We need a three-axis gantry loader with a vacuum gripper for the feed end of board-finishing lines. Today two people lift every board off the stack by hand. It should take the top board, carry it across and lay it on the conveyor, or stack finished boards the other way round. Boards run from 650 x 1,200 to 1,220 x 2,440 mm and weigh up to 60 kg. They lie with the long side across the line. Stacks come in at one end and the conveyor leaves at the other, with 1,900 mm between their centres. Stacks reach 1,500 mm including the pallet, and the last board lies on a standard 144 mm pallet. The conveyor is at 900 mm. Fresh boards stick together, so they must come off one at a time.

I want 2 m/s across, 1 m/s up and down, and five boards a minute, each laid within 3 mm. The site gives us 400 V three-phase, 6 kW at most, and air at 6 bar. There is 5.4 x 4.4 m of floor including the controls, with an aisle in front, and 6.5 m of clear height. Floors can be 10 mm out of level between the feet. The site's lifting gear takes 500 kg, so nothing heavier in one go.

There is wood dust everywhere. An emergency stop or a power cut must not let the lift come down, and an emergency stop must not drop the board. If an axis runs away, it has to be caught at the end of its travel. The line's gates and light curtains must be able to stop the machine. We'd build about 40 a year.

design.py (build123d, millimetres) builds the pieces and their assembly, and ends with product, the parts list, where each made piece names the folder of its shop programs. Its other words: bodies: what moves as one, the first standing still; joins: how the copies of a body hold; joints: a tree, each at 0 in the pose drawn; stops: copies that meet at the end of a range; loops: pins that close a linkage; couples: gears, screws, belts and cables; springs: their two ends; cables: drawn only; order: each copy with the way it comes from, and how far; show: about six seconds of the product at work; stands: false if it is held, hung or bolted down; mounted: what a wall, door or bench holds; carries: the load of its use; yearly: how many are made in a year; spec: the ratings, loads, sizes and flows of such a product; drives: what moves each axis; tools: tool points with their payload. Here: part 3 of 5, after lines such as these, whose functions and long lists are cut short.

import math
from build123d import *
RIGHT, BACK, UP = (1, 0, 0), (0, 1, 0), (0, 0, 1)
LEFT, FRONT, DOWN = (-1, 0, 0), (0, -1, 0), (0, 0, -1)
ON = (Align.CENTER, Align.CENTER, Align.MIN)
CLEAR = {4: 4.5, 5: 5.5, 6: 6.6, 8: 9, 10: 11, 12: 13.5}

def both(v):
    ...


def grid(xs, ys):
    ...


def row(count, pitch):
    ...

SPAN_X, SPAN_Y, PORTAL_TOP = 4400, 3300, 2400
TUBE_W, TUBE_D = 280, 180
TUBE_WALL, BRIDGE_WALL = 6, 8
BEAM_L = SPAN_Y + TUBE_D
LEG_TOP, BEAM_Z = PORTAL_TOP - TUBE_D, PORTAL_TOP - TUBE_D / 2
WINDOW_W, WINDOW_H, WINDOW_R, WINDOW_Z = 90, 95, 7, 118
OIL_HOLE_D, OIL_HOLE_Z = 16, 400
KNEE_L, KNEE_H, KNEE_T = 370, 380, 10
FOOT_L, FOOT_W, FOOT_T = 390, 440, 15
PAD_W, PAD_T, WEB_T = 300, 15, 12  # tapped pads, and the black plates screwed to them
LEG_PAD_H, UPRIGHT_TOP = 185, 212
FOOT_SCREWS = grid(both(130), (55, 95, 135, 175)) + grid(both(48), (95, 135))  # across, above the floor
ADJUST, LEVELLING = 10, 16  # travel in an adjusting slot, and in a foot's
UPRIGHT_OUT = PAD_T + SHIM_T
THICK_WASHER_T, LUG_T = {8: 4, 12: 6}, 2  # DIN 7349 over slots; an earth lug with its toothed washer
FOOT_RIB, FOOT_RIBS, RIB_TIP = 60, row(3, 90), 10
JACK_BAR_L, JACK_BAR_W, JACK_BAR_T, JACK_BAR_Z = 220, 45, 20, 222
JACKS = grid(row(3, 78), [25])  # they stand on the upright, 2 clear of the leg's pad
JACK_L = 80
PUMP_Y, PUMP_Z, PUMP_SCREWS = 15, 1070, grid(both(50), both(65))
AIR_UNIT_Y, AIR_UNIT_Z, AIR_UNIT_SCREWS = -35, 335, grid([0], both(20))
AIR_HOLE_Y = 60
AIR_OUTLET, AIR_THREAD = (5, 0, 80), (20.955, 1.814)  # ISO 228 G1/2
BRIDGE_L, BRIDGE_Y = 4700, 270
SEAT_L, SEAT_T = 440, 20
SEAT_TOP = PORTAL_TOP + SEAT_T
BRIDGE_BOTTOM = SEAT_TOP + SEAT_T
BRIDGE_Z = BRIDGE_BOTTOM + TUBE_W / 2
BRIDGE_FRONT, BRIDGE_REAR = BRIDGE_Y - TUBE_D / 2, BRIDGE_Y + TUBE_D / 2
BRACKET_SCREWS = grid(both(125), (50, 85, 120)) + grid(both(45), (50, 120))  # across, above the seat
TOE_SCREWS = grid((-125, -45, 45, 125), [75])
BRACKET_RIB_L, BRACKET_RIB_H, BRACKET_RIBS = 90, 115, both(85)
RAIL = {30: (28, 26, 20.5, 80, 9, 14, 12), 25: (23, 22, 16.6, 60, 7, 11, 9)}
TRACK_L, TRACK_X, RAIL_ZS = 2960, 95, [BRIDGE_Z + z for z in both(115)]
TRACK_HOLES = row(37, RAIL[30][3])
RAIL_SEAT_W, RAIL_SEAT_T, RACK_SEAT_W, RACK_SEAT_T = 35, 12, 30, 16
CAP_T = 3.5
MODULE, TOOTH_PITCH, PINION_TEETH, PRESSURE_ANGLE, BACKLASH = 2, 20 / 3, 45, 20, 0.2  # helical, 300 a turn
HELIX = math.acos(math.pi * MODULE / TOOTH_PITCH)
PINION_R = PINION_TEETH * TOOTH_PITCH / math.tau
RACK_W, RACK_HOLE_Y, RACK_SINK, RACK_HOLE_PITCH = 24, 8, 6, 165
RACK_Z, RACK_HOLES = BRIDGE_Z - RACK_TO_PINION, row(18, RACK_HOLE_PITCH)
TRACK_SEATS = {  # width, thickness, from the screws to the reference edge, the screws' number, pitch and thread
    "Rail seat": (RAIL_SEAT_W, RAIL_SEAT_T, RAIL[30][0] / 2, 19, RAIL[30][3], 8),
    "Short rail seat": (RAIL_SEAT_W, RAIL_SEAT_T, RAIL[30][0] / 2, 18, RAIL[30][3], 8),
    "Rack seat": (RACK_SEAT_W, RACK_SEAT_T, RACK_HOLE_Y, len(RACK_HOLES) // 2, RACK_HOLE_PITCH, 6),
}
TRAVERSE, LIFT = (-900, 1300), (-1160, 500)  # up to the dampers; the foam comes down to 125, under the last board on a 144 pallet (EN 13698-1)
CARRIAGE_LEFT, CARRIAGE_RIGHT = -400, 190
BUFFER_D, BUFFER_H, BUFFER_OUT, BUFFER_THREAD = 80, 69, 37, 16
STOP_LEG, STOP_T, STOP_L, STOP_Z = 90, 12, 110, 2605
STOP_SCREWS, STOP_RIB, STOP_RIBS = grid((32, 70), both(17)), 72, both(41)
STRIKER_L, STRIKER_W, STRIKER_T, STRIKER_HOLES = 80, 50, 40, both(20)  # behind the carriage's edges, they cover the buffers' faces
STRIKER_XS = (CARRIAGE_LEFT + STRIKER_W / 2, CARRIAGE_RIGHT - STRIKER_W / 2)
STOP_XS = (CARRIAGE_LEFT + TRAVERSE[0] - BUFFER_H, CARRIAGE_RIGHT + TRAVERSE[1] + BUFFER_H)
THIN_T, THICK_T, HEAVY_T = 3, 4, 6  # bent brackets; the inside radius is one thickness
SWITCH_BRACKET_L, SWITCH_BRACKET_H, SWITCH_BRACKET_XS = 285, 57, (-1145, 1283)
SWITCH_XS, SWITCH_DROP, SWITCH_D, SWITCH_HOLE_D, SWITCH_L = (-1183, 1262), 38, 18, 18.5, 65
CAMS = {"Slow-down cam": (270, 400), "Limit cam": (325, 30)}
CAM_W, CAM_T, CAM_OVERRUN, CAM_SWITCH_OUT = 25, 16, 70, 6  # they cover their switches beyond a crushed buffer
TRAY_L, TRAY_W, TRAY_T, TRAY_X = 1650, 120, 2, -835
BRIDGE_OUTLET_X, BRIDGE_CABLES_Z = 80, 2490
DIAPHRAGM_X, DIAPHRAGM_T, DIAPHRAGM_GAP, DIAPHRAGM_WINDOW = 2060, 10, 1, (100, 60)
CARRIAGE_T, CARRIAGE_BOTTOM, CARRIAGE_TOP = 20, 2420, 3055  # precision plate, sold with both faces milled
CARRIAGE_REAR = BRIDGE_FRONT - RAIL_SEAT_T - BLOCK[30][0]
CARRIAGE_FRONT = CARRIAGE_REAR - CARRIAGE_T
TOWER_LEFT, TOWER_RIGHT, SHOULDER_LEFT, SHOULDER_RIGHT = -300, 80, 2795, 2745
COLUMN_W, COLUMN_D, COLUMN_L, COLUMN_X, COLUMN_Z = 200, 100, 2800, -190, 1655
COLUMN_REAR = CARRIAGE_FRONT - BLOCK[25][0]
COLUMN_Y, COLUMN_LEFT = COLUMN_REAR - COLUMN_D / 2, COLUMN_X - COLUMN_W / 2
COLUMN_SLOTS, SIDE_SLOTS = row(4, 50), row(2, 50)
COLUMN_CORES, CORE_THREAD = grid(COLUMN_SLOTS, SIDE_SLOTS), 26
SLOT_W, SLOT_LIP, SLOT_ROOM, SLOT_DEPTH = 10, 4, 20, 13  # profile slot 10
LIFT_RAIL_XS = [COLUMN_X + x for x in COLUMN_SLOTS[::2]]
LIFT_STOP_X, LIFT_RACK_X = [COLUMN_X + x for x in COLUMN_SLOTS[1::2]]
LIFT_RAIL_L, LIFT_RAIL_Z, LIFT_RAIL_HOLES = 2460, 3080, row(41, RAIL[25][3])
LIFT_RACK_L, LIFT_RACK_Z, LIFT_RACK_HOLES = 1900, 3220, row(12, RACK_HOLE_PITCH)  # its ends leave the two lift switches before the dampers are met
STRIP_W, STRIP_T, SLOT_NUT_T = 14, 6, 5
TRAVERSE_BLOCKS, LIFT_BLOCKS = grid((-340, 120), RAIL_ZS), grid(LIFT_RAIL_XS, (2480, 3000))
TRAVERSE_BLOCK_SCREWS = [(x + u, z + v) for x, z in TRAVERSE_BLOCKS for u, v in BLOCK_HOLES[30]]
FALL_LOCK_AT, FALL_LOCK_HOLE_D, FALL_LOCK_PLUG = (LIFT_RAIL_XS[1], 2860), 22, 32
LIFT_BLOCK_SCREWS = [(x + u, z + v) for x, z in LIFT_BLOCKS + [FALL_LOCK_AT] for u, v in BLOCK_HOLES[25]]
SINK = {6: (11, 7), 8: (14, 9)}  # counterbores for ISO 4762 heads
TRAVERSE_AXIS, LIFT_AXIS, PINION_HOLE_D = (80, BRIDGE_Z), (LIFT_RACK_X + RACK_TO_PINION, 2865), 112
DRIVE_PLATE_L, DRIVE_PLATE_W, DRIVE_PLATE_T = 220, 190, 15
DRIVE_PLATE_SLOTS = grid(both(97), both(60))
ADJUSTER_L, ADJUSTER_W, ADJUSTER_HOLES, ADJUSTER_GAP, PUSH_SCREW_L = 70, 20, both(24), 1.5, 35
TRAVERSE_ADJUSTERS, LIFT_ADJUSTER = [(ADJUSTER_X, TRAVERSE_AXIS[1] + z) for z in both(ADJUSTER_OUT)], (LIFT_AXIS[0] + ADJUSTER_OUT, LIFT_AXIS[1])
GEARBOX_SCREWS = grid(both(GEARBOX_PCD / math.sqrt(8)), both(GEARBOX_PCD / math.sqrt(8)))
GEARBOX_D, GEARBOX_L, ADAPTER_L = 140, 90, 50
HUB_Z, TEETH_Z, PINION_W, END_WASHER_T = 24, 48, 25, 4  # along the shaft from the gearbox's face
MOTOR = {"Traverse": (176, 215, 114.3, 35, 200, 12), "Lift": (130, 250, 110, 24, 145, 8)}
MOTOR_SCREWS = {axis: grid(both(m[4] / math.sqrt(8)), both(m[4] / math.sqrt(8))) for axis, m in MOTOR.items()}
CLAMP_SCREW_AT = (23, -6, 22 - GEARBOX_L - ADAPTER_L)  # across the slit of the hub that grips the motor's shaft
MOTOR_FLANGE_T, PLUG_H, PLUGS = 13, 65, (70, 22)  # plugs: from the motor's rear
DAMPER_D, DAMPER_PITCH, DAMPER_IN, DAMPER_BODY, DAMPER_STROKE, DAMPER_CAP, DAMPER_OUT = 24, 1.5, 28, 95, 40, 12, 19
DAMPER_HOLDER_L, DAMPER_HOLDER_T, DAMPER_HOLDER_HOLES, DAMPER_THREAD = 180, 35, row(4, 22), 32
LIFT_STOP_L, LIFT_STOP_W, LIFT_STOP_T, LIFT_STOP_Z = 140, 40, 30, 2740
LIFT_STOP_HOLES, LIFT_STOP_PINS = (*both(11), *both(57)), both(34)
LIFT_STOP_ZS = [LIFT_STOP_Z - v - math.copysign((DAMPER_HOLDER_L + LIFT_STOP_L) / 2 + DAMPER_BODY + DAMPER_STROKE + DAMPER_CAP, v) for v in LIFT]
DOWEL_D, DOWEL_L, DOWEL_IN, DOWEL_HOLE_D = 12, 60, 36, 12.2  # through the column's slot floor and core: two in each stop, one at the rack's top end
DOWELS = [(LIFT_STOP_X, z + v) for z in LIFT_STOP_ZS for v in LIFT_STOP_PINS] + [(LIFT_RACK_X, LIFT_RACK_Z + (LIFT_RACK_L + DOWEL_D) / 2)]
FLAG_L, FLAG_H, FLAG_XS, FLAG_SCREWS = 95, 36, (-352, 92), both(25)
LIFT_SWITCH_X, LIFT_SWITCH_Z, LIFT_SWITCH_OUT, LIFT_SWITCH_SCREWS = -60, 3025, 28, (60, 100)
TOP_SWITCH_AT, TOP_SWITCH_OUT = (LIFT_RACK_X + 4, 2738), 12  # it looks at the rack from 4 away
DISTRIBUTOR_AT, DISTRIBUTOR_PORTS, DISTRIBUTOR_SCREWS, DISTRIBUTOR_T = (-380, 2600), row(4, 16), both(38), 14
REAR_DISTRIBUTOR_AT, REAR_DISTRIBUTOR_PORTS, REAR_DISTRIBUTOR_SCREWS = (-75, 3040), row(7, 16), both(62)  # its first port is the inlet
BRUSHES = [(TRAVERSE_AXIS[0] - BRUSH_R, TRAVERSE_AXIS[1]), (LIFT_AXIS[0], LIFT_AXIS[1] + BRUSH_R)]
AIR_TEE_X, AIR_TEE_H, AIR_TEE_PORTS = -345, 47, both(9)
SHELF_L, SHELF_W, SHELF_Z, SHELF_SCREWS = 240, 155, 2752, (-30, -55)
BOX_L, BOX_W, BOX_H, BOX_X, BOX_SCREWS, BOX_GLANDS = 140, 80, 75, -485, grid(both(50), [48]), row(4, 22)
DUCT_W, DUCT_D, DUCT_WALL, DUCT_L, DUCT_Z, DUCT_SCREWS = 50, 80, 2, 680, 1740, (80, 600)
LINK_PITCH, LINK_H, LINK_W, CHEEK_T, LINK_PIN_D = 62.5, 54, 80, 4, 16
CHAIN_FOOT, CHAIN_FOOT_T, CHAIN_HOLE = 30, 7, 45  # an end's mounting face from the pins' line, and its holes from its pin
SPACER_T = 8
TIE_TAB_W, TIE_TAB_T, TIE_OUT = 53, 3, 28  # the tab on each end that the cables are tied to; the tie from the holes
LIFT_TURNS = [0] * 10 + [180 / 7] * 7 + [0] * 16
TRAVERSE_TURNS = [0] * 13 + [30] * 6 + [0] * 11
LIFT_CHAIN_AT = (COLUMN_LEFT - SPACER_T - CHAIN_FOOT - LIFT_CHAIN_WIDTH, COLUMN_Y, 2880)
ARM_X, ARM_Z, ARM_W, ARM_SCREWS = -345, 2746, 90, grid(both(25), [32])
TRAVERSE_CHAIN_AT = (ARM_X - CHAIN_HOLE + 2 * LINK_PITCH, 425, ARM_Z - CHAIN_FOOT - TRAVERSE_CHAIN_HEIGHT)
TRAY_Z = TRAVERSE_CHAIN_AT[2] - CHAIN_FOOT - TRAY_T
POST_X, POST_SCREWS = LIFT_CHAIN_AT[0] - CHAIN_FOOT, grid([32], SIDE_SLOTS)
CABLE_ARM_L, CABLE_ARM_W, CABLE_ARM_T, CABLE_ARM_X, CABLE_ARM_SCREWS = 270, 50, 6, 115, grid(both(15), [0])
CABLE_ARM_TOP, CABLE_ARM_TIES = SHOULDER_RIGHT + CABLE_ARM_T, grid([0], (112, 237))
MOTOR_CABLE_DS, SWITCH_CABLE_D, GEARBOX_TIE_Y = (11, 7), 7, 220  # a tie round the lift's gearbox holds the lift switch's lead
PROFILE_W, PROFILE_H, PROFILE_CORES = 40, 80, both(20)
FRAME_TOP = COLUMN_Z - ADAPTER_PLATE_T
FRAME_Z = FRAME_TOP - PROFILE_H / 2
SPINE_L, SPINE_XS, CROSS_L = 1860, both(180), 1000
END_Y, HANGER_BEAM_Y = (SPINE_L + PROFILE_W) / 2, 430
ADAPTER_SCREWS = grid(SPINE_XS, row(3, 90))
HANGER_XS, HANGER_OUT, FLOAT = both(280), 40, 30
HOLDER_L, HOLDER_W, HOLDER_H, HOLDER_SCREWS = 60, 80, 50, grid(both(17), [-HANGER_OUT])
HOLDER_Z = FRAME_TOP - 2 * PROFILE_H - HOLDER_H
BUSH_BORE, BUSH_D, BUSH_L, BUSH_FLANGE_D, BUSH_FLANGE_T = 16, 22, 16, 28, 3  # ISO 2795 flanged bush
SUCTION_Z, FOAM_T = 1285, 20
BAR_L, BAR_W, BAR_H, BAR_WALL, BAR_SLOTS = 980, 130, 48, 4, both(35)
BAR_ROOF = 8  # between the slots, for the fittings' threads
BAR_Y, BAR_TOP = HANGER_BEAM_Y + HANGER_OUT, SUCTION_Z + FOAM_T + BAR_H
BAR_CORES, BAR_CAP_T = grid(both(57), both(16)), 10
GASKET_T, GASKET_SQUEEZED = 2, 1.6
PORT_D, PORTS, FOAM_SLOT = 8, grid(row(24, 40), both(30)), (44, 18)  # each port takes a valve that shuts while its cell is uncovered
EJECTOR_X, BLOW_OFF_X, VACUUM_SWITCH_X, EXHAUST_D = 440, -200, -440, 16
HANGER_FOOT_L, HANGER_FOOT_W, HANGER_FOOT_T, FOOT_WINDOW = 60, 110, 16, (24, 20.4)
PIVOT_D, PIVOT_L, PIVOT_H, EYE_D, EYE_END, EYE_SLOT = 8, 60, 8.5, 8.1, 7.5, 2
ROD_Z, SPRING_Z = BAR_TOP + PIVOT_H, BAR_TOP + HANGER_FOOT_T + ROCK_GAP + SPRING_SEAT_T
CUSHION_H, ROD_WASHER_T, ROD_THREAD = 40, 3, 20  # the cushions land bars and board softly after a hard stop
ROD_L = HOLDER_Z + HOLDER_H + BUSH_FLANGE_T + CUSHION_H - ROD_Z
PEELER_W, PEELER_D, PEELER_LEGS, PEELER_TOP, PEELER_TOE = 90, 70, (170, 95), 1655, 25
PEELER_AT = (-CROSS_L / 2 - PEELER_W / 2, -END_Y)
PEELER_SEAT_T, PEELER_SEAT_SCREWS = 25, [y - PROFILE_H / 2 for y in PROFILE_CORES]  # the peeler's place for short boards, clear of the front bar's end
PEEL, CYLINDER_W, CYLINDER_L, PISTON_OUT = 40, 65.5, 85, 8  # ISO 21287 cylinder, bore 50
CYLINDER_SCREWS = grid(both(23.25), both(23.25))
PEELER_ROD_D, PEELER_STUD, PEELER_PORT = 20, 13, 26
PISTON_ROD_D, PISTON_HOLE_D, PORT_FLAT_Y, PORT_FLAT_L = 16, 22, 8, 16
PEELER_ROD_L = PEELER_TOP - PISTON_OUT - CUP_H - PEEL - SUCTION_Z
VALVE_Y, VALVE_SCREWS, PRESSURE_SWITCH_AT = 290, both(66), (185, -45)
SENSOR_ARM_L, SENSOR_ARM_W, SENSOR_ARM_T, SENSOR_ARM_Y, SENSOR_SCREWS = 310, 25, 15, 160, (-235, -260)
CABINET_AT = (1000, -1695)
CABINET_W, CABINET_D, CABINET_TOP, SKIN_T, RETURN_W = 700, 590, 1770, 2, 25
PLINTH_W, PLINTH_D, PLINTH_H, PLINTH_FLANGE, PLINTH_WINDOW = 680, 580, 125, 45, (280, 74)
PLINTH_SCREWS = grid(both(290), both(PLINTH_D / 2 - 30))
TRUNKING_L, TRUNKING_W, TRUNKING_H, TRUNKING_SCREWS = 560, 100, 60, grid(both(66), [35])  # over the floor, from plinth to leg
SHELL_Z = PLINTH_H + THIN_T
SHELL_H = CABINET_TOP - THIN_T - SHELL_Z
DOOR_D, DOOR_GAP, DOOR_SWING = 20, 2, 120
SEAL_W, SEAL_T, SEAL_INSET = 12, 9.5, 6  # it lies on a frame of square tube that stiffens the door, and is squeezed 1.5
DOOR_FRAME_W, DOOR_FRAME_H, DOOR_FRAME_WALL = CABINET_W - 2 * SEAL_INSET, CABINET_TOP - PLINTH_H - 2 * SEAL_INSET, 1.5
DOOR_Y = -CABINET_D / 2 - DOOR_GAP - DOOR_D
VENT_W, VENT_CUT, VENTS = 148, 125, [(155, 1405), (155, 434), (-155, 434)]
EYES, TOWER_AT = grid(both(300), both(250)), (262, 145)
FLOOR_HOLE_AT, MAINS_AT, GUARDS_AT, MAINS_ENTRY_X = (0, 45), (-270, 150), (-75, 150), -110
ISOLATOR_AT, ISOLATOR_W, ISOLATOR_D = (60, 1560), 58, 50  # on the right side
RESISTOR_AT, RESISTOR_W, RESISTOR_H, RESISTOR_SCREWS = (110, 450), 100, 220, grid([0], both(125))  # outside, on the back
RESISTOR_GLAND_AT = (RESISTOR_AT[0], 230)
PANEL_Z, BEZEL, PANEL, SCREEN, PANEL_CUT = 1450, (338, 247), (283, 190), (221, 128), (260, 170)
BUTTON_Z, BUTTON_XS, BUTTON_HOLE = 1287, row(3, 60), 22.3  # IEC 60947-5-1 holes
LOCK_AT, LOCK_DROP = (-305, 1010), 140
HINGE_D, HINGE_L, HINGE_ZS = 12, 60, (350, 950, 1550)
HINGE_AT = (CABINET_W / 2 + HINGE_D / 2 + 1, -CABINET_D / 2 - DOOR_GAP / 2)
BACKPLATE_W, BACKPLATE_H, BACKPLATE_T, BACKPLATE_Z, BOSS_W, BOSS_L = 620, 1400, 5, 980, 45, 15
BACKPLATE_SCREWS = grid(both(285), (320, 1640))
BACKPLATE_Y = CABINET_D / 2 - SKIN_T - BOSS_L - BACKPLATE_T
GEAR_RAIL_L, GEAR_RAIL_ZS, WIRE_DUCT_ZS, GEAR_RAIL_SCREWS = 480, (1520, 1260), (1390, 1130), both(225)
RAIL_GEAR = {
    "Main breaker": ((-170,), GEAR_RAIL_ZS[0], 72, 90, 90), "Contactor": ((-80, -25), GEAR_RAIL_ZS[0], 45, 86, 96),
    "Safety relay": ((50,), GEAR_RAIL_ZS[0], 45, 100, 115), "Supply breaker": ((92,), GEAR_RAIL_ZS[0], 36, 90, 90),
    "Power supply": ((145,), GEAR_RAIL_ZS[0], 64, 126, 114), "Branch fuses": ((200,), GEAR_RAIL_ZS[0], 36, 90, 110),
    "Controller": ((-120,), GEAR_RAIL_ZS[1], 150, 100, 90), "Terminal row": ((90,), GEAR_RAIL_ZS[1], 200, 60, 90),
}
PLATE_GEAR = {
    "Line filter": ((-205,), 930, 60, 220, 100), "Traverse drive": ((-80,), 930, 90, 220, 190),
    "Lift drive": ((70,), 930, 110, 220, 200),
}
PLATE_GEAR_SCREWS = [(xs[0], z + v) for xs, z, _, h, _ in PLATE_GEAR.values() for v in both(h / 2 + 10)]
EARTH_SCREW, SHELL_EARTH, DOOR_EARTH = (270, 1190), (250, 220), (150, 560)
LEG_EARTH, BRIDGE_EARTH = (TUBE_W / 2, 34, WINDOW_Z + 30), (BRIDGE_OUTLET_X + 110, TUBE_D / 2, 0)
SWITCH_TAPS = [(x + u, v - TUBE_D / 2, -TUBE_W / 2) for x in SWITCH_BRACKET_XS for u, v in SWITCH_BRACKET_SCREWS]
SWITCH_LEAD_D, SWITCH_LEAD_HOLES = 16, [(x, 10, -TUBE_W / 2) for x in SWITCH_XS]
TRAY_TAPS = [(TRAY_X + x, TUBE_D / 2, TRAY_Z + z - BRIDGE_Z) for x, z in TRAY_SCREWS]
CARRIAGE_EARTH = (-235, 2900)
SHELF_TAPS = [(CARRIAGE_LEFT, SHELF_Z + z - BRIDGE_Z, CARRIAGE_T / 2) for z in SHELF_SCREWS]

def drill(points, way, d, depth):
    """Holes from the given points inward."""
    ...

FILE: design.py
def make_wire_duct():
    with BuildPart() as duct:
        Box(GEAR_RAIL_L, 60, 55, align=ON)
        with Locations((0, 0, 2)):
            Box(GEAR_RAIL_L, 56, 55, align=ON, mode=Mode.SUBTRACT)
        with Locations(*[(x, 0, 12) for x in row(23, 20)]):
            Box(8, 60, 55, align=ON, mode=Mode.SUBTRACT)
        drill(grid(GEAR_RAIL_SCREWS, [0]), UP, CLEAR[5], 2)
    return duct.part


def make_rail_gear(name):
    _, _, w, h, depth = RAIL_GEAR[name]
    with BuildPart() as unit:
        with Locations((0, 0, 4)):
            Box(w, h, depth - 4, align=ON)
        chamfer(unit.edges().filter_by(Axis.X).group_by(Axis.Z)[-1], 8)
        Box(w, 34, 7.5, align=ON, mode=Mode.SUBTRACT)  # its clip hooks under the rail's lips
        with Locations((0, 0, 6.5)):
            Box(w, 35, 1, align=ON, mode=Mode.SUBTRACT)
        drill([(x, y, depth) for x, y in grid(row(w // 15, 14), both(h / 2 - 16))], DOWN, 6, 5)  # terminal screws
    return unit.part


def make_plate_gear(name):
    _, _, w, h, depth = PLATE_GEAR[name]
    with BuildPart() as unit:
        Box(w, h, depth, align=ON)
        Box(w, h + 40, THIN_T, align=ON)
        with Locations(*[(x, 0, 8) for x in row(w // 12, 11)]):  # cooling channels
            Box(6, h, 40, align=ON, mode=Mode.SUBTRACT)
        drill(grid([0], both(h / 2 + 10)), UP, CLEAR[5], THIN_T)
    return unit.part


# ================================================================ where each copy stands, in the order of assembly
PLACES, SPOT, BODIES, JOINS, ORDER = {}, {}, {"frame": []}, [], []


def at(origin, up=UP, along=None):
    return Location(Plane(origin, x_dir=along, z_dir=up))


def on(frame, points, z=0, flip=False):
    return [frame * Location((x, y, z), (180 * flip, 0, 0)) for x, y in points]


def turned(frame):
    return [frame, frame * Rot(0, 0, 180)]


def put(piece, body, spots):
    """Adds copies of a piece to a body, and gives their names."""
    names = []
    for spot in [spots] if isinstance(spots, Location) else spots:
        PLACES.setdefault(piece, []).append(spot)
        names.append(f"{piece}-{len(PLACES[piece])}")
        SPOT[names[-1]] = spot
    BODIES.setdefault(body, []).extend(names)
    return names


def join(names, other, how):
    JOINS.extend([name, other[0], how] for name in names)
    return names


def bring(names, way=UP, travel=120):
    return [{"put": names, "from": list(way), "travel": travel}]


def axial(names, travel=100):
    """Steps that bring each copy in along its own z."""
    ways = {}
    for name in names:
        ways.setdefault(tuple(round(v) for v in Plane(SPOT[name]).z_dir), []).append(name)
    return [bring(same, way, travel)[0] for way, same in ways.items()]


def fit(piece, body, spots, travel=100):
    return axial(put(piece, body, spots), travel)


def screw(d, length, body, spots, clear=15):
    """Cap screws; on the track and on all that moves they go in with threadlocker."""
    return fit(f"Screw M{d}x{length}", body, spots, length + clear)


def over_slot(d, length, body, spots, clear=15):
    """Cap screws on thick washers."""
    return fit(f"Thick washer M{d}", body, spots, clear + 15) + screw(d, length, body, [spot * Pos(0, 0, THICK_WASHER_T[d]) for spot in spots], clear)


def earth_point(d, length, body, spot, clear=15):
    return fit(f"Earth lug M{d}", body, spot, clear) + screw(d, length, body, spot * Pos(0, 0, LUG_T), clear)


def trim(piece, spot, edge, way_out):
    """Edge trim, clipped on where cables lie."""
    return [{"put": join(put(piece, "frame", spot), [edge], "clamp"), "path": [[0, 0, 15], list(way_out)]}]


def unit(name, steps, way=UP, travel=300, **more):
    return [{"group": name, "steps": steps}, {"put": ["@" + name], **(more or {"from": list(way), "travel": travel})}]


def chain_pins(start, heading, turns):
    """The place of each link of an energy chain; its origin is the pin that it hangs on."""
    frames = [Location(start, (0, -heading, 0))]
    for turn in turns[1:]:
        frames.append(frames[-1] * Location((LINK_PITCH, 0, 0), (0, turn, 0)))
    return frames


# Feet and portals: MAG fillet welds
for side, portal_x in zip(("left", "right"), both(SPAN_X / 2)):
    portal = Location((portal_x, 0, 0))
    beam = put("Portal beam", "frame", portal * Pos(0, 0, BEAM_Z))
    welding, bolting = bring(beam), []
    for end, leg_y, knee in zip(("front", "rear"), both(SPAN_Y / 2), turned(portal)):
        stand = portal * Pos(0, leg_y, 0)
        leg = join(put("Service leg" if (side, end) == ("right", "front") else "Leg", "frame", stand), beam, "weld")
        plate = put("Foot plate", "frame", stand)
        welding += bring(leg, DOWN)
        footing = bring(plate)
        for x in (-TUBE_W / 2 - KNEE_T, TUBE_W / 2):
            gusset = put("Knee gusset", "frame", knee * at((x, -BEAM_L / 2, PORTAL_TOP), RIGHT, BACK))
            welding += bring(join(join(gusset, beam, "weld"), leg, "weld"), (Plane(knee).x_dir * x).normalized())
        for half in turned(stand):
            face = half * at((0, TUBE_D / 2, 0), BACK, LEFT)
            welding += axial(join(put("Leg pad", "frame", face), leg, "weld"))
            welding += bring(join(put("Jack bar", "frame", half * Pos(0, TUBE_D / 2, JACK_BAR_Z)), leg, "weld"))
            upright = join(put("Foot upright", "frame", face * Pos(0, 0, UPRIGHT_OUT)), plate, "weld")
            ribs = put("Foot rib", "frame", [half * at((x - WEB_T / 2, TUBE_D / 2 + UPRIGHT_OUT + WEB_T, FOOT_T), RIGHT, BACK) for x in FOOT_RIBS])
            footing += bring(upright) + bring(join(join(ribs, plate, "weld"), upright, "weld"))
            bolting += fit("Nut M16", "frame", on(half * Pos(0, TUBE_D / 2, 0), JACKS, JACK_BAR_Z + JACK_BAR_T))
            bolting += fit("Jack screw", "frame", on(half * Pos(0, TUBE_D / 2, 0), JACKS, UPRIGHT_TOP + JACK_L))
            bolting += bring(put("Foot shim", "frame", face * Pos(0, 0, PAD_T)), RIGHT, PAD_W + 20)
            bolting += over_slot(12, 35, "frame", on(face, FOOT_SCREWS, UPRIGHT_OUT + WEB_T), 120)
        ORDER += unit(f"{end} {side} foot", footing)
    welding += bring(join(put("Seat pad", "frame", portal * Pos(0, BRIDGE_Y, PORTAL_TOP)), beam, "weld"))
    ORDER += unit(f"{side} portal", welding) + bolting
ORDER += fit("Beam grommet", "frame", SPOT["Seat pad-2"])
gland = put("Leg gland", "frame", SPOT["Service leg-1"] * Pos(0, 0, LEG_TOP + TUBE_WALL))  # it carries the cables that hang in the leg
ORDER.append({"put": join(gland, beam, "snap"), "path": [[0, 0, 30], [0, -250, 0]]})
ORDER += trim("Leg trim", SPOT["Service leg-1"] * Location(((TUBE_WALL - TUBE_W) / 2, 0, WINDOW_Z - WINDOW_H / 2), 90), "Service leg-1", (-150, 0, 0))

# Bridge: pads and stitch-welded seats, then its brackets
TRACK = at((TRACK_X, BRIDGE_FRONT, 0), FRONT, RIGHT)
SEATS = [Location((x, BRIDGE_Y, SEAT_TOP)) for x in both(SPAN_X / 2)]
BRACKETS = [half * Pos(0, TUBE_D / 2 + PAD_T, 0) for seat in SEATS for half in turned(seat)]
bridge = put("Bridge", "frame", Location((0, BRIDGE_Y, BRIDGE_Z)))
DIAPHRAGMS = [half * at((DIAPHRAGM_X, 0, 0), RIGHT, BACK) for half in turned(SPOT[bridge[0]])]
RAIL_LINES = [TRACK * Location((0, z, 0), turn) for z, turn in zip(RAIL_ZS, (180, 0))]  # both reference edges lie toward the tube's middle
STOP_PADS = [at((x, BRIDGE_FRONT, STOP_Z), FRONT, (s, 0, 0)) for x, s in zip(STOP_XS, both(1))]
seats = axial(join(put("Stop pad", "frame", STOP_PADS), bridge, "weld"))
for piece, lines, ends in (("Rack seat", [TRACK * Pos(0, RACK_Z)], both(1)), ("Rail seat", RAIL_LINES, [-1]), ("Short rail seat", RAIL_LINES, [1])):
    count, pitch = TRACK_SEATS[piece][3:5]
    middle = (RACK_HOLES if piece == "Rack seat" else TRACK_HOLES)[-1] - row(count, pitch)[-1]
    for s in ends:
        seats += axial(join(put(piece, "frame", [line * Pos(s * middle, 0) for line in lines]), bridge, "weld"))
for piece, (y, lead) in CAMS.items():
    spots = [Location((ARM_X + end + s * (CAM_OVERRUN - lead) / 2, y, BRIDGE_BOTTOM + TUBE_W)) for end, s in zip(TRAVERSE, both(1))]
    seats += axial(join(put(piece, "frame", spots), bridge, "weld"))
ORDER += unit("bridge", bring(bridge) + axial(join(put("Bridge diaphragm", "frame", DIAPHRAGMS), bridge, "weld"), 350)
              + bring(join(put("Bridge sole", "frame", SEATS), bridge, "weld"), DOWN)
              + axial(join(put("Bridge pad", "frame", [b * at((0, -PAD_T, 0), BACK, LEFT) for b in BRACKETS]), bridge, "weld"))
              + seats + fit("Bridge grommet", "frame", on(SEATS[1], [(0, 0)], SEAT_T, True)))
ORDER += trim("Diaphragm trim", Location((DIAPHRAGM_X + DIAPHRAGM_T / 2, BRIDGE_Y, BRIDGE_CABLES_Z - DIAPHRAGM_WINDOW[1] / 2), 90), "Bridge diaphragm-1", (400, 0, 0))
for k, spot in enumerate(BRACKETS, 1):
    face = spot * at((0, 0, 0), BACK, LEFT)
    toe = put("Bracket toe", "frame", spot)
    upright = join(put("Bracket upright", "frame", face), toe, "weld")
    ribs = put("Bracket rib", "frame", [spot * at((x - WEB_T / 2, WEB_T, WEB_T), RIGHT, BACK) for x in BRACKET_RIBS])
    ORDER += unit(f"bracket {k}", bring(toe) + bring(upright) + bring(join(join(ribs, toe, "weld"), upright, "weld"), UP, 150), UP, 350)
    ORDER += screw(12, 25, "frame", on(face, BRACKET_SCREWS, WEB_T)) + over_slot(12, 30, "frame", on(spot, TOE_SCREWS, WEB_T))

# Traverse track, stops, switches and chain tray
for z in RAIL_ZS:
    seat = TRACK * Pos(0, z, RAIL_SEAT_T)
    rail = put("Traverse rail", "frame", seat)
    ORDER += axial(rail) + screw(8, 25, "frame", on(seat, grid(TRACK_HOLES, [0]), RAIL[30][1] - RAIL[30][6]))
    ORDER += axial(join(put("Rail cap", "frame", on(seat, grid(TRACK_HOLES, [0]), RAIL[30][1] - CAP_T)), rail, "press"), 20)  # ribbed and oversize, drawn plain
ORDER += bring(put("Traverse block", "carriage", on(TRACK * Pos(-TRACK_X, 0), TRAVERSE_BLOCKS, RAIL_SEAT_T)), LEFT, 1600)
seat = TRACK * Pos(0, RACK_Z, RACK_SEAT_T)
ORDER += fit("Traverse rack", "frame", seat) + screw(6, 30, "frame", on(seat, grid(RACK_HOLES, [0]), RACK_W - RACK_SINK))
for x, s in zip(STOP_XS, both(1)):
    spot = at((x, BRIDGE_FRONT - PAD_T, STOP_Z), (0, 0, -s), (s, 0, 0))
    angle = put("End stop", "frame", spot)
    ribs = put("Stop rib", "frame", [spot * Pos(STOP_T, STOP_T, z - WEB_T / 2) for z in STOP_RIBS])
    ORDER += unit(angle[0].lower(), bring(angle) + bring(join(ribs, angle, "weld"), FRONT), FRONT)
    ORDER += fit("Traverse buffer", "frame", at((x, BRIDGE_FRONT - PAD_T - BUFFER_OUT, STOP_Z), (-s, 0, 0)))
ORDER += screw(12, 25, "frame", [spot for pad in STOP_PADS for spot in on(pad, STOP_SCREWS, PAD_T + STOP_T)], STOP_LEG)
ORDER += bring(put("Switch bracket", "frame", [Location((x, BRIDGE_FRONT, BRIDGE_BOTTOM)) for x in SWITCH_BRACKET_XS]), DOWN)
ORDER += screw(6, 10, "frame", [SPOT[bridge[0]] * at(p, DOWN) * Pos(0, 0, THIN_T) for p in SWITCH_TAPS])


def proximity_switch(body, wall, out, thickness=THIN_T):
    """A switch between two nuts, its face so far out of the bracket's wall."""
    switch = put("Proximity switch", body, wall * Pos(0, 0, out))
    return bring(switch, -Plane(wall).z_dir, SWITCH_L) + fit("Switch nut", body, [wall, *on(wall, [(0, 0)], -thickness, True)], 50)

for x in SWITCH_XS:
    ORDER += proximity_switch("frame", at((x, BRIDGE_FRONT, BRIDGE_BOTTOM - SWITCH_DROP), FRONT), 42)
tray = Location((TRAY_X, BRIDGE_REAR, TRAY_Z))
ORDER += bring(put("Chain tray", "frame", tray), BACK)
ORDER += screw(6, 10, "frame", [SPOT[bridge[0]] * at(p, BACK) * Pos(0, 0, TRAY_T) for p in TRAY_TAPS])
ORDER += axial(join(put("Bridge grommet", "frame", at((BRIDGE_OUTLET_X, BRIDGE_REAR, BRIDGE_Z), BACK)), bridge, "snap"))
ORDER += axial(put("Lead grommet", "frame", [SPOT[bridge[0]] * at(p, DOWN) for p in SWITCH_LEAD_HOLES]), 20)
ORDER += earth_point(6, 10, "frame", SPOT[bridge[0]] * at(BRIDGE_EARTH, BACK))
ORDER += earth_point(6, 8, "frame", SPOT["Service leg-1"] * at(LEG_EARTH, LEFT) * Pos(0, 0, TUBE_WALL), TUBE_W + 50)  # through the window

# Oil pump and air unit on the front right leg
ORDER += fit("Tube grommet", "frame", [SPOT["Service leg-1"] * at(p, way) for p, way in (((-TUBE_W / 2, 0, OIL_HOLE_Z), LEFT), ((TUBE_W / 2, AIR_HOLE_Y, AIR_UNIT_Z), RIGHT))])
PUMP = at((SPAN_X / 2 - TUBE_W / 2, PUMP_Y - SPAN_Y / 2, PUMP_Z), LEFT, FRONT)
AIR_UNIT = at((SPAN_X / 2 + TUBE_W / 2, AIR_UNIT_Y - SPAN_Y / 2, AIR_UNIT_Z), RIGHT, BACK)
ORDER += fit("Oil pump", "frame", PUMP) + screw(6, 10, "frame", on(PUMP, PUMP_SCREWS, THICK_T), 150)
SHUT_OFF = AIR_UNIT * Pos(*AIR_OUTLET)
ORDER += bring(put("Air regulator", "frame", AIR_UNIT) + put("Air filter bowl", "frame", AIR_UNIT * at((-45, -26, 80), FRONT)) + put("Air shut-off", "frame", SHUT_OFF), RIGHT)
ORDER += screw(6, 10, "frame", on(AIR_UNIT, AIR_UNIT_SCREWS, THICK_T))

# Carriage
CARRIAGE = at((0, CARRIAGE_REAR, 0), FRONT, RIGHT)
steps = bring(put("Carriage plate", "carriage", CARRIAGE * Pos(0, BRIDGE_Z)))
steps += bring(put("Lift block", "carriage", [at((x, COLUMN_REAR, z), BACK, UP) for x, z in LIFT_BLOCKS]), FRONT)
steps += bring(put("Fall lock", "carriage", at((FALL_LOCK_AT[0], COLUMN_REAR, FALL_LOCK_AT[1]), BACK, UP)), FRONT)
steps += screw(6, 20, "carriage", on(CARRIAGE, LIFT_BLOCK_SCREWS, SINK[6][1], True))
spot = at((LIFT_STOP_X, CARRIAGE_FRONT, LIFT_STOP_Z), FRONT, UP)
steps += fit("Damper holder", "carriage", spot) + screw(8, 45, "carriage", on(spot, grid(DAMPER_HOLDER_HOLES, [0]), DAMPER_HOLDER_T - SINK[8][1]))
ends = [spot * at((s * DAMPER_HOLDER_L / 2, 0, DAMPER_OUT), (s, 0, 0), BACK) for s in both(1)]
steps += fit("Lift buffer", "carriage", ends, 50) + fit("Damper nut", "carriage", ends, 160)
for x in STRIKER_XS:
    spot = at((x, CARRIAGE_REAR, STOP_Z), BACK, UP)
    steps += fit("Striker", "carriage", spot) + screw(10, 55, "carriage", on(spot, grid(STRIKER_HOLES, [0]), STRIKER_T))
spot = CARRIAGE * Pos(LIFT_SWITCH_X, LIFT_SWITCH_Z, CARRIAGE_T)
steps += fit("Lift switch bracket", "carriage", spot) + proximity_switch("carriage", spot * at((0, 0, LIFT_SWITCH_OUT), LEFT), 37)
steps += screw(8, 16, "carriage", on(spot, grid(LIFT_SWITCH_SCREWS, [0]), THIN_T))
steps += proximity_switch("carriage", CARRIAGE * Pos(*TOP_SWITCH_AT, CARRIAGE_T), TOP_SWITCH_OUT, CARRIAGE_T)
DISTRIBUTOR, REAR_DISTRIBUTOR = CARRIAGE * Pos(*DISTRIBUTOR_AT, CARRIAGE_T), CARRIAGE * at(REAR_DISTRIBUTOR_AT, DOWN, BACK)
for piece, spot, holes in (("Oil distributor", DISTRIBUTOR, DISTRIBUTOR_SCREWS), ("Rear oil distributor", REAR_DISTRIBUTOR, REAR_DISTRIBUTOR_SCREWS)):
    steps += fit(piece, "carriage", spot) + screw(6, 25, "carriage", on(spot, grid([0], holes), DISTRIBUTOR_T))
steps += fit("Oil brush", "carriage", [CARRIAGE * at(BRUSHES[0], DOWN, RIGHT), CARRIAGE * at((*BRUSHES[1], CARRIAGE_T), UP, FRONT)])
AIR_TEE = Location((AIR_TEE_X, CARRIAGE_REAR - CARRIAGE_T / 2, SHOULDER_LEFT))
steps += fit("Air tee", "carriage", AIR_TEE)
steps += earth_point(6, 16, "carriage", on(CARRIAGE, [CARRIAGE_EARTH], 0, True)[0])
for x in FLAG_XS:
    spot = Location((x, CARRIAGE_REAR - CARRIAGE_T / 2, CARRIAGE_BOTTOM))
    steps += bring(put("Switch flag", "carriage", spot), DOWN) + screw(6, 16, "carriage", on(spot, grid(FLAG_SCREWS, [0]), -THIN_T, True))
ORDER += unit("carriage", steps, FRONT) + screw(8, 20, "carriage", on(CARRIAGE, TRAVERSE_BLOCK_SCREWS, CARRIAGE_T - SINK[8][1]))

# Column: it is lowered into its blocks, and then gets its lower stop
LIFT_CHAIN, TRAVERSE_CHAIN = chain_pins(LIFT_CHAIN_AT, 90, LIFT_TURNS), chain_pins(TRAVERSE_CHAIN_AT, 180, TRAVERSE_TURNS)
HEAD = Location((COLUMN_X, COLUMN_Y, 0))
COLUMN_STOPS = [at((LIFT_STOP_X, COLUMN_REAR, z), BACK, UP) for z in LIFT_STOP_ZS]
DUCT_FIXINGS = [at((COLUMN_LEFT, COLUMN_Y + SIDE_SLOTS[1], DUCT_Z + z), LEFT, UP) for z in DUCT_SCREWS]
SPACER = on(LIFT_CHAIN[-1], [(CHAIN_HOLE, 0)], CHAIN_FOOT + SPACER_T, True)[0]
column = put("Column", "column", HEAD * Pos(0, 0, COLUMN_Z))
dowels = join(put("Column dowel", "column", [at((x, COLUMN_REAR - DOWEL_IN, z), BACK) for x, z in DOWELS]), column, "press")
steps = bring(column)
nuts = [p for stop in COLUMN_STOPS for p in on(stop, grid(LIFT_STOP_HOLES, [0]))] + DUCT_FIXINGS + on(SPACER, grid([0], SIDE_SLOTS))
steps += bring(put("Slot nut", "column", nuts), DOWN, COLUMN_L)
for x in LIFT_RAIL_XS:
    seat = at((x, COLUMN_REAR, LIFT_RAIL_Z), BACK, UP)
    steps += bring(put("Rail strip", "column", seat * Pos(0, 0, -SLOT_LIP - STRIP_T)), UP, COLUMN_L) + fit("Lift rail", "column", seat)
    steps += screw(6, 25, "column", on(seat, grid(LIFT_RAIL_HOLES, [0]), RAIL[25][1] - RAIL[25][6]))
seat = at((LIFT_RACK_X, COLUMN_REAR, LIFT_RACK_Z), BACK, UP)
steps += bring(put("Rack strip", "column", seat * Pos(0, 0, -SLOT_LIP - STRIP_T)), UP, COLUMN_L) + axial(dowels[4:]) + fit("Lift rack", "column", seat)
steps += screw(6, 30, "column", on(seat, grid(LIFT_RACK_HOLES, [0]), RACK_W - RACK_SINK))
upper, lower = [fit("Lift stop", "column", spot) + screw(8, 40, "column", on(spot, grid(LIFT_STOP_HOLES, [0]), LIFT_STOP_T)) for spot in COLUMN_STOPS]
ORDER += unit("column", steps + axial(dowels[:2]) + upper, UP, 1450) + axial(dowels[2:4]) + lower
ORDER += bring(put("Column duct", "column", Location((COLUMN_LEFT - DUCT_W / 2, COLUMN_Y, DUCT_Z))), LEFT)
ORDER += fit("Screw M8x12", "column", [spot * Pos(0, 0, DUCT_WALL) for spot in DUCT_FIXINGS])

# Drives: z points at the pinion, the rack lies toward -y; each is set in with its teeth clear and pushed into mesh
DRIVES = {
    "Traverse": (at((TRAVERSE_AXIS[0], CARRIAGE_FRONT - DRIVE_PLATE_T, TRAVERSE_AXIS[1]), BACK, LEFT), 5),
    "Lift": (at((LIFT_AXIS[0], CARRIAGE_REAR + DRIVE_PLATE_T, LIFT_AXIS[1]), FRONT, DOWN), 10),
}
for axis, (face, _) in DRIVES.items():
    output, rotor = f"{axis.lower()} pinion", f"{axis.lower()} rotor"
    mesh = (SPOT[f"{axis} rack-1"].inverse() * face * Pos(0, 0, TEETH_Z + PINION_W / 2)).position
    shaft = face * Rot(0, 0, math.degrees((mesh.X - mesh.Z * math.tan(HELIX)) % TOOTH_PITCH / PINION_R))
    flange = face * Pos(0, 0, -GEARBOX_L - ADAPTER_L)
    sun = put(f"{axis} gearbox input", rotor, face)
    steps = bring(put(f"{axis} gearbox housing", "carriage", face) + put(f"{axis} gearbox adapter", "carriage", face) + put(f"{axis} gearbox output", output, shaft) + sun)
    steps += fit("Drive plate", "carriage", face) + screw(8, 20, "carriage", on(face, GEARBOX_SCREWS, DRIVE_PLATE_T - SINK[8][1]))
    steps += bring(put("Pinion key", output, shaft), Plane(shaft).y_dir, 20) + fit("Pinion", output, shaft)
    steps += fit("End washer", output, shaft * Pos(0, 0, TEETH_Z + PINION_W)) + screw(10, 25, output, shaft * Pos(0, 0, TEETH_Z + PINION_W + END_WASHER_T))
    ORDER += unit(f"{axis.lower()} gearbox", steps, path=[list(Plane(face).y_dir * ADJUST / 2), list(Plane(face).z_dir * -250)])
    ORDER += over_slot(8, 35, "carriage", on(face, DRIVE_PLATE_SLOTS, 0, True))
    ORDER += bring(put(f"{axis} motor", "carriage", flange) + join(put(f"{axis} motor rotor", rotor, flange), sun, "clamp"), -Plane(face).z_dir)
    ORDER += screw(MOTOR[axis][5], 25, "carriage", on(flange, MOTOR_SCREWS[axis], -MOTOR_FLANGE_T, True)) + screw(6, 20, rotor, face * at(CLAMP_SCREW_AT, FRONT), 90)
ADJUSTERS = [CARRIAGE * Location((*place, CARRIAGE_T), turn) for place, turn in zip(TRAVERSE_ADJUSTERS, (180, 0))] + [CARRIAGE * at(LIFT_ADJUSTER, DOWN, BACK)]
for k, spot in enumerate(ADJUSTERS, 1):
    outer = spot * at((0, ADJUSTER_W / 2, ADJUSTER_W / 2), BACK, RIGHT)
    steps = bring(put("Mesh adjuster", "carriage", spot)) + fit("Nut M8", "carriage", outer)
    steps += screw(8, PUSH_SCREW_L, "carriage", outer * Pos(0, 0, PUSH_SCREW_L - ADJUSTER_W - ADJUSTER_GAP))
    ORDER += unit(f"adjuster {k}", steps, Plane(spot).z_dir, 120) + screw(8, 35, "carriage", on(spot, grid(ADJUSTER_HOLES, [0]), ADJUSTER_W))


def bolt(body, spots, grip):
    """M8 screws with lock nuts."""
    length = min(size for size in (16, 20, 25) if size >= grip + 10)
    return screw(8, length, body, spots) + fit("Lock nut M8", body, [on(spot, [(0, 0)], -grip, True)[0] for spot in spots], 20)


# Shelf, junction box and the two energy chains
ORDER += bring(put("Shelf", "carriage", Location((CARRIAGE_LEFT, CARRIAGE_REAR, SHELF_Z))), LEFT)
ORDER += screw(6, 16, "carriage", [SPOT["Carriage plate-1"] * at(p, LEFT) * Pos(0, 0, HEAVY_T) for p in SHELF_TAPS])
for piece, x, holes in (("Chain post", POST_X, POST_SCREWS), ("Junction box", BOX_X, BOX_SCREWS)):
    spot = Location((x, COLUMN_Y, SHELF_Z))
    ORDER += fit(piece, "carriage", spot) + bolt("carriage", on(spot, holes, THICK_T), THICK_T + HEAVY_T)
steps = bring(put("Chain arm", "carriage", Location((ARM_X, CARRIAGE_REAR, ARM_Z))))
CAM_SWITCHES = [at((ARM_X, y, ARM_Z), DOWN) for y, _ in CAMS.values()]
for spot in CAM_SWITCHES:
    steps += proximity_switch("carriage", spot, CAM_SWITCH_OUT, HEAVY_T)
ORDER += unit("chain arm", steps, BACK) + screw(8, 20, "carriage", on(CARRIAGE * Pos(ARM_X, ARM_Z), ARM_SCREWS, -HEAVY_T, True))
CHAINS = {}
for name, frames, fixed, moving in (("traverse", TRAVERSE_CHAIN, "frame", "carriage"), ("lift", LIFT_CHAIN, "carriage", "column")):
    bodies = [fixed, *(f"{name} link {k}" for k in range(1, len(frames) - 1)), moving]
    CHAINS[name] = list(zip(bodies, frames))
    first, last = [on(frame, grid([x], SIDE_SLOTS), CHAIN_FOOT - CHAIN_FOOT_T, True) for frame, x in ((frames[0], LINK_PITCH - CHAIN_HOLE), (frames[-1], CHAIN_HOLE))]
    ORDER += bring(put("Chain fixed end", fixed, frames[0])) + bolt(fixed, first, CHAIN_FOOT_T + (THICK_T if name == "lift" else TRAY_T))
    if name == "lift":
        ORDER += fit("Chain spacer", moving, SPACER) + bring(put("Chain moving end", moving, frames[-1]), LEFT) + screw(8, 25, moving, last)
    else:
        ORDER += bring(put("Chain moving end", moving, frames[-1]), BACK) + bolt(moving, last, CHAIN_FOOT_T + HEAVY_T)
    ORDER += [{"put": put("Chain link", body, frame), "in_place": "opened"} for body, frame in CHAINS[name][1:-1]]  # a chain comes snapped together, and is laid in whole
    for end, body, spot in (("fixed", fixed, frames[0] * Pos(LINK_PITCH - CHAIN_HOLE - TIE_OUT, 0)), ("moving", moving, frames[-1] * Pos(CHAIN_HOLE + TIE_OUT, 0))):
        ORDER.append({"put": join(put("Cable tie", body, spot), [f"Chain {end} end-{len(CHAINS)}"], "tie"), "in_place": "tied"})
CABLE_ARM = Location((CABLE_ARM_X, CARRIAGE_REAR - CARRIAGE_T / 2, SHOULDER_RIGHT))
ORDER += fit("Cable arm", "carriage", CABLE_ARM) + screw(6, 16, "carriage", on(CABLE_ARM, CABLE_ARM_SCREWS, CABLE_ARM_T))
for piece, spots, holder in (("Arm cable tie", [CABLE_ARM * at(p, FRONT, RIGHT) for p in CABLE_ARM_TIES], "Cable arm-1"),
                             ("Gearbox cable tie", at((LIFT_AXIS[0], GEARBOX_TIE_Y, LIFT_AXIS[1]), FRONT, RIGHT), "Lift gearbox housing-1")):
    ORDER.append({"put": join(put(piece, "carriage", spots), [holder], "tie"), "in_place": "tied"})

# Gripper frame
ORDER += bring(put("Adapter plate", "column", HEAD * Pos(0, 0, FRAME_TOP)), DOWN) + screw(12, 35, "column", on(HEAD, COLUMN_CORES, FRAME_TOP, True))
VALVES, PRESSURE_SWITCH = HEAD * Pos(SPINE_XS[0], VALVE_Y, FRAME_TOP), HEAD * Pos(*PRESSURE_SWITCH_AT, COLUMN_Z)
SENSOR_ARM = HEAD * at((SPINE_XS[0] - PROFILE_W / 2, SENSOR_ARM_Y, FRAME_Z), LEFT, FRONT)
CROSSINGS = on(HEAD, grid(SPINE_XS, both(HANGER_BEAM_Y)), FRAME_TOP - PROFILE_H, True)
steps = bring(put("Spine", "column", [HEAD * at((x, 0, FRAME_Z), BACK, LEFT) for x in SPINE_XS]))
nuts = on(HEAD, ADAPTER_SCREWS, FRAME_TOP) + on(VALVES, grid([0], VALVE_SCREWS)) + CROSSINGS
steps += bring(put("Slot nut", "column", [spot * Rot(0, 0, 90) for spot in nuts] + on(SENSOR_ARM, grid([0], PROFILE_CORES))), BACK, SPINE_L)
BARS = {"front bar": -1, "rear bar": 1}
HANGERS = {bar: [HEAD * Location((x, s * BAR_Y, 0), 90 - 90 * s) for x in HANGER_XS] for bar, s in BARS.items()}
RODS = {bar: [f"{bar} {side} rod" for side in ("left", "right")] for bar in BARS}
ALL_RODS = [rod for bar in BARS for rod in RODS[bar]]
for bar, s in BARS.items():
    heads = [HEAD * at((x, s * (END_Y + PROFILE_W / 2), FRAME_Z + z), (0, s, 0)) for x, z in grid(SPINE_XS, PROFILE_CORES)]
    steps += bring(put("End profile", "column", HEAD * at((0, s * END_Y, FRAME_Z), RIGHT, BACK)), (0, s, 0))
    steps += over_slot(8, 65, "column", heads)
    heads = on(HEAD, grid(SPINE_XS, [s * HANGER_BEAM_Y]), FRAME_TOP - 2 * PROFILE_H, True)
    steps += bring(put("Hanger beam", "column", HEAD * at((0, s * HANGER_BEAM_Y, FRAME_Z - PROFILE_H), RIGHT, BACK)), DOWN)
    for hanger, way in zip(HANGERS[bar], (LEFT, RIGHT)):
        steps += bring(put("Slot nut", "column", on(hanger, HOLDER_SCREWS, HOLDER_Z + HOLDER_H, True)), way, 300)
        holder = put("Hanger holder", "column", hanger * Pos(0, 0, HOLDER_Z))
        bushes = put("Hanger bush", "column", on(hanger, [(0, 0)], HOLDER_Z + HOLDER_H) + on(hanger, [(0, 0)], HOLDER_Z, True))  # sold 0.04 oversize, drawn as pressed in
        steps += unit(holder[0].lower(), bring(holder) + axial(join(bushes, holder, "press")), DOWN, 100)
        spot = hanger * Pos(0, 0, HOLDER_Z - BUSH_FLANGE_T)
        steps += bring(put("Hanger flange", "column", spot), DOWN) + screw(8, 65, "column", on(spot, HOLDER_SCREWS, 0, True))
    steps += over_slot(8, 95, "column", heads)
PEELER_SEAT = HEAD * at((-CROSS_L / 2, -HANGER_BEAM_Y, FRAME_Z - PROFILE_H / 2), LEFT, FRONT)
steps += fit("Peeler seat", "column", PEELER_SEAT) + screw(8, 45, "column", on(PEELER_SEAT, grid([0], PEELER_SEAT_SCREWS), PEELER_SEAT_T))
ORDER += unit("gripper frame", steps, DOWN) + screw(8, 25, "column", on(HEAD, ADAPTER_SCREWS, COLUMN_Z))
ORDER += fit("Valve unit", "column", VALVES) + screw(8, 12, "column", on(VALVES, grid([0], VALVE_SCREWS), THIN_T)) + fit("Pressure switch", "column", PRESSURE_SWITCH)
ORDER += fit("Sensor arm", "column", SENSOR_ARM) + screw(8, 25, "column", on(SENSOR_ARM, grid([0], PROFILE_CORES), SENSOR_ARM_T))
ORDER += fit("Board sensor", "column", SENSOR_ARM * Pos(0, 0, SENSOR_ARM_T)) + screw(5, 25, "column", on(SENSOR_ARM, grid([0], SENSOR_SCREWS), 0, True))

# Corner peeler
PEELER = HEAD * Pos(*PEELER_AT, PEELER_TOP)
PEELER_ROD = PEELER * Pos(0, 0, -PISTON_OUT - PEELER_ROD_L)
steps = bring(put("Peeler bracket", "column", PEELER)) + bring(put("Peeler cylinder", "column", PEELER) + put("Peeler piston", "peeler", PEELER))
ORDER += unit("peeler", steps + screw(8, 20, "column", on(PEELER, CYLINDER_SCREWS, -HEAVY_T, True)), LEFT)
ORDER += fit("Screw M8x20", "column", [PEELER * at((PEELER_W / 2 - HEAVY_T, 0, FRAME_Z + z - PEELER_TOP), LEFT) for z in PROFILE_CORES], 120)
ORDER += bring(put("Peeler rod", "peeler", PEELER_ROD), DOWN, 200) + bring(put("Peeler cup", "peeler", PEELER_ROD), DOWN)
ORDER += fit("Peeler elbow", "peeler", PEELER_ROD * at((0, PORT_FLAT_Y, PEELER_PORT), BACK, UP))

# Suction bars
for bar, s in BARS.items():
    middle = HEAD * Pos(0, s * BAR_Y, 0)
    profile = put("Suction bar", bar, middle * at((0, 0, BAR_TOP - BAR_H / 2), RIGHT, BACK))
    feet = [spot for hanger in HANGERS[bar] for spot in on(hanger, grid([0], BAR_SLOTS), BAR_TOP)]
    steps = bring(profile) + bring(put("Slot nut", bar, feet), LEFT, BAR_L) + bring(put("Ejector", bar, middle * Pos(EJECTOR_X, 0, BAR_TOP - BAR_ROOF)), RIGHT, 220)
    steps += axial(join(put("Port valve", bar, on(middle, PORTS, BAR_TOP - BAR_H, True)), profile, "snap"), 20)
    steps += fit("Bar elbow", bar, [middle * Location((EJECTOR_X, 0, BAR_TOP), 180), middle * Pos(BLOW_OFF_X, 0, BAR_TOP)])
    steps += fit("Vacuum switch", bar, middle * Pos(VACUUM_SWITCH_X, 0, BAR_TOP))
    for cap, e in (("Bar cap", -1), ("Exhaust cap", 1)):
        end = middle * at((e * BAR_L / 2, 0, BAR_TOP - BAR_H / 2), (e, 0, 0), BACK)
        steps += fit("Cap gasket", bar, end) + fit(cap, bar, end * Pos(0, 0, GASKET_SQUEEZED)) + screw(5, 20, bar, on(end, BAR_CORES, GASKET_SQUEEZED + BAR_CAP_T))
    steps += bring(join(put("Foam pad", bar, middle * Pos(0, 0, SUCTION_Z)), profile, "glue"), DOWN)  # peelable adhesive backing
    for hanger, piece, rod in zip(HANGERS[bar], ("Hanger rod", "Slotted hanger rod"), RODS[bar]):
        foot = put("Hanger foot", bar, hanger * Pos(0, 0, BAR_TOP))
        pin = join(put("Hanger pin", bar, hanger * at((0, -PIVOT_L / 2, ROD_Z), BACK)), foot, "press")
        steps += unit(foot[0].lower(), bring(foot) + fit(piece, rod, hanger * Pos(0, 0, ROD_Z)) + axial(pin))
        steps += fit("Hanger spring", rod, hanger * Pos(0, 0, SPRING_Z), 200)
    ORDER += unit(bar, steps + screw(8, 25, bar, [spot * Pos(0, 0, HANGER_FOOT_T) for spot in feet]), DOWN)
    for hanger, rod in zip(HANGERS[bar], RODS[bar]):
        top = hanger * Pos(0, 0, ROD_Z + ROD_L)
        ORDER += fit("Hanger cushion", rod, top * Pos(0, 0, -CUSHION_H), 300) + fit("Rod washer", rod, top, 300) + screw(8, 20, rod, top * Pos(0, 0, ROD_WASHER_T))

# Cabinet
CABINET = Location((*CABINET_AT, 0))
DOOR, BACKPLATE = CABINET * at((0, DOOR_Y, 0), FRONT, RIGHT), CABINET * at((0, BACKPLATE_Y, 0), FRONT, RIGHT)
channels = put("Plinth channel", "frame", [half * Pos(0, PLINTH_D / 2, 0) for half in turned(CABINET)])
sides = [put(piece, "frame", half * at((PLINTH_W / 2 - THIN_T, 0, PLINTH_H / 2), RIGHT, BACK))[0] for piece, half in zip(("Plinth entry side", "Plinth side"), turned(CABINET))]
ORDER += unit("plinth", bring(channels[:1]) + axial(join(join(sides, channels[:1], "weld"), channels[1:], "weld")) + bring(channels[1:], FRONT))
spot = CABINET * at((PLINTH_W / 2, FLOOR_HOLE_AT[1], 0), RIGHT, BACK)
ORDER += fit("Floor trunking", "frame", spot, 50) + bolt("frame", on(spot, TRUNKING_SCREWS, THIN_T), 2 * THIN_T)
back, left, right = [put(f"Cabinet {wall}", "frame", CABINET * Pos(0, 0, SHELL_Z)) for wall in ("back", "left side", "right side")]
floor, roof = put("Cabinet floor", "frame", CABINET * Pos(0, 0, PLINTH_H)), put("Cabinet roof", "frame", CABINET * Pos(0, 0, CABINET_TOP - THIN_T))
for wall in (back, left, right):
    join(floor + roof, wall, "weld")
HINGES = [CABINET * Pos(*HINGE_AT, z) for z in HINGE_ZS]
sills = put("Cabinet sill", "frame", on(DOOR, grid([0], (SHELL_Z + RETURN_W / 2, SHELL_Z + SHELL_H - RETURN_W / 2)), -DOOR_D - DOOR_GAP - SKIN_T))
ORDER += unit("cabinet", bring(back) + axial(join(put("Backplate boss", "frame", on(BACKPLATE, BACKPLATE_SCREWS + [SHELL_EARTH], -BACKPLATE_T - BOSS_L)), back, "weld"))
              + bring(join(left, back, "weld"), LEFT) + bring(join(right, back, "weld"), RIGHT)
              + bring(floor, DOWN) + bring(roof) + axial(join(sills[:1], floor, "weld") + join(sills[1:], roof, "weld"))
              + bring(join(put("Hinge pin half", "frame", HINGES), right, "weld"), RIGHT))
ORDER += bolt("frame", on(CABINET, PLINTH_SCREWS, SHELL_Z), 2 * THIN_T)
ORDER += axial(join(put("Trunk gland", "frame", on(CABINET, [FLOOR_HOLE_AT], SHELL_Z)), floor, "snap"))
ORDER += trim("Plinth trim", CABINET * Pos((MAINS_ENTRY_X + GUARDS_AT[0]) / 2, (PLINTH_D - THIN_T) / 2, (PLINTH_H - PLINTH_WINDOW[1]) / 2), channels[0], (0, 100, 0))
ORDER += earth_point(8, 16, "frame", BACKPLATE * Pos(*SHELL_EARTH, -BACKPLATE_T))
ORDER += fit("Mains gland", "frame", on(CABINET, [MAINS_AT], SHELL_Z)) + fit("Panel nut", "frame", on(CABINET, [MAINS_AT], PLINTH_H, True), 30)
ORDER += fit("Cable gland", "frame", on(CABINET, [GUARDS_AT], SHELL_Z)) + fit("Panel nut", "frame", on(CABINET, [GUARDS_AT], PLINTH_H, True), 30)
RESISTOR, RESISTOR_GLAND = [CABINET * at((x, CABINET_D / 2, z), BACK, LEFT) for x, z in (RESISTOR_AT, RESISTOR_GLAND_AT)]
ORDER += fit("Braking resistor", "frame", RESISTOR) + bolt("frame", on(RESISTOR, RESISTOR_SCREWS, THIN_T), THIN_T + SKIN_T)
ORDER += fit("Cable gland", "frame", RESISTOR_GLAND) + fit("Panel nut", "frame", on(RESISTOR_GLAND, [(0, 0)], -SKIN_T, True), 30)
ORDER += fit("Lifting eye", "frame", on(CABINET, EYES, CABINET_TOP)) + fit("Nut M10", "frame", on(CABINET, EYES, CABINET_TOP - THIN_T, True), 30)
TOWER = CABINET * Pos(*TOWER_AT, CABINET_TOP)
tiers = [put(f"Tower {tier}", "frame", TOWER * Pos(0, 0, 445 + 38 * k))[0] for k, tier in enumerate(("green", "amber", "red", "cap"))]
ORDER += bring(put("Tower stem", "frame", TOWER) + tiers) + fit("Panel nut", "frame", on(TOWER, [(0, 0)], -THIN_T, True), 30)
VENT_SPOTS = [CABINET * at((-CABINET_W / 2, y, z), LEFT, FRONT) for y, z in VENTS]
steps = bring(put("Backplate", "frame", BACKPLATE * Pos(0, 0, -BACKPLATE_T)))
steps += fit("Wire duct", "frame", on(BACKPLATE, grid([0], WIRE_DUCT_ZS))) + screw(5, 10, "frame", on(BACKPLATE, grid(GEAR_RAIL_SCREWS, WIRE_DUCT_ZS), 2))

for z in GEAR_RAIL_ZS:
    rail = put("Top-hat rail", "frame", BACKPLATE * Pos(0, z))
    steps += axial(rail)
    for name, (xs, height, *_) in RAIL_GEAR.items():
        if height == z:
            steps += axial(join(put(name, "frame", on(BACKPLATE, grid(xs, [z]))), rail, "snap"))
    steps += screw(5, 10, "frame", on(BACKPLATE, grid(GEAR_RAIL_SCREWS, [z]), 1))
for name, (xs, z, *_) in PLATE_GEAR.items():
    steps += fit(name, "frame", on(BACKPLATE, grid(xs, [z])))
ORDER += unit("backplate", steps + screw(5, 10, "frame", on(BACKPLATE, PLATE_GEAR_SCREWS, THIN_T) + on(BACKPLATE, [EARTH_SCREW])), FRONT, 700)
ORDER += screw(8, 16, "frame", on(BACKPLATE, BACKPLATE_SCREWS))
ISOLATOR = CABINET * at((CABINET_W / 2, *ISOLATOR_AT), RIGHT, BACK)
ORDER += fit("Isolator handle", "frame", ISOLATOR) + fit("Isolator", "frame", on(ISOLATOR, [(0, 0)], -SKIN_T, True), 30)
door = put("Cabinet door", "door", DOOR)
steps = bring(door) + bring(join(put("Hinge socket half", "door", HINGES), door, "weld"), RIGHT)
boss = on(DOOR, [DOOR_EARTH], -SKIN_T, True)[0]
steps += axial(join(put("Backplate boss", "door", boss), door, "weld"))
spot = DOOR * Pos(0, (PLINTH_H + CABINET_TOP) / 2, -SKIN_T - SEAL_W / 2)
stiles = put("Door stile", "door", [spot * Location((x, 0, 0), 90) for x in both((DOOR_FRAME_W - SEAL_W) / 2)])
rails = put("Door rail", "door", on(spot, grid([0], both((DOOR_FRAME_H - SEAL_W) / 2))))
steps += bring(join(stiles, door, "weld"), BACK) + bring(join(rails, door, "weld"), BACK) + earth_point(8, 16, "door", boss * Pos(0, 0, BOSS_L))  # stitch welds
steps += bring(join(put("Door seal", "door", spot * Pos(0, 0, -SEAL_W / 2)), stiles, "glue"), BACK)
screen = DOOR * Pos(0, PANEL_Z, THICK_T)
bezel = put("Panel bezel", "door", DOOR * Pos(0, PANEL_Z))
panel = join(join(put("Touch panel", "door", screen), door, "snap"), bezel, "snap")  # the bezel is only pinched, between the panel's rim and the door
steps += axial(bezel) + axial(panel + join(put("Touch screen", "door", screen * Pos(0, 4, 5)), panel, "glue"))
LAMP, KEY_SWITCH, STOP_BUTTON, LOCK = on(DOOR, grid(BUTTON_XS, [BUTTON_Z]) + [LOCK_AT])
steps += fit("Power lamp", "door", LAMP) + fit("Key switch", "door", KEY_SWITCH) + fit("Stop legend", "door", STOP_BUTTON)
steps += axial(put("Emergency stop", "door", STOP_BUTTON * Pos(0, 0, 1)) + put("Emergency stop head", "door", STOP_BUTTON * Pos(0, 0, 12)))
steps += axial(put("Door lock", "door", LOCK) + put("Door handle", "handle", LOCK))
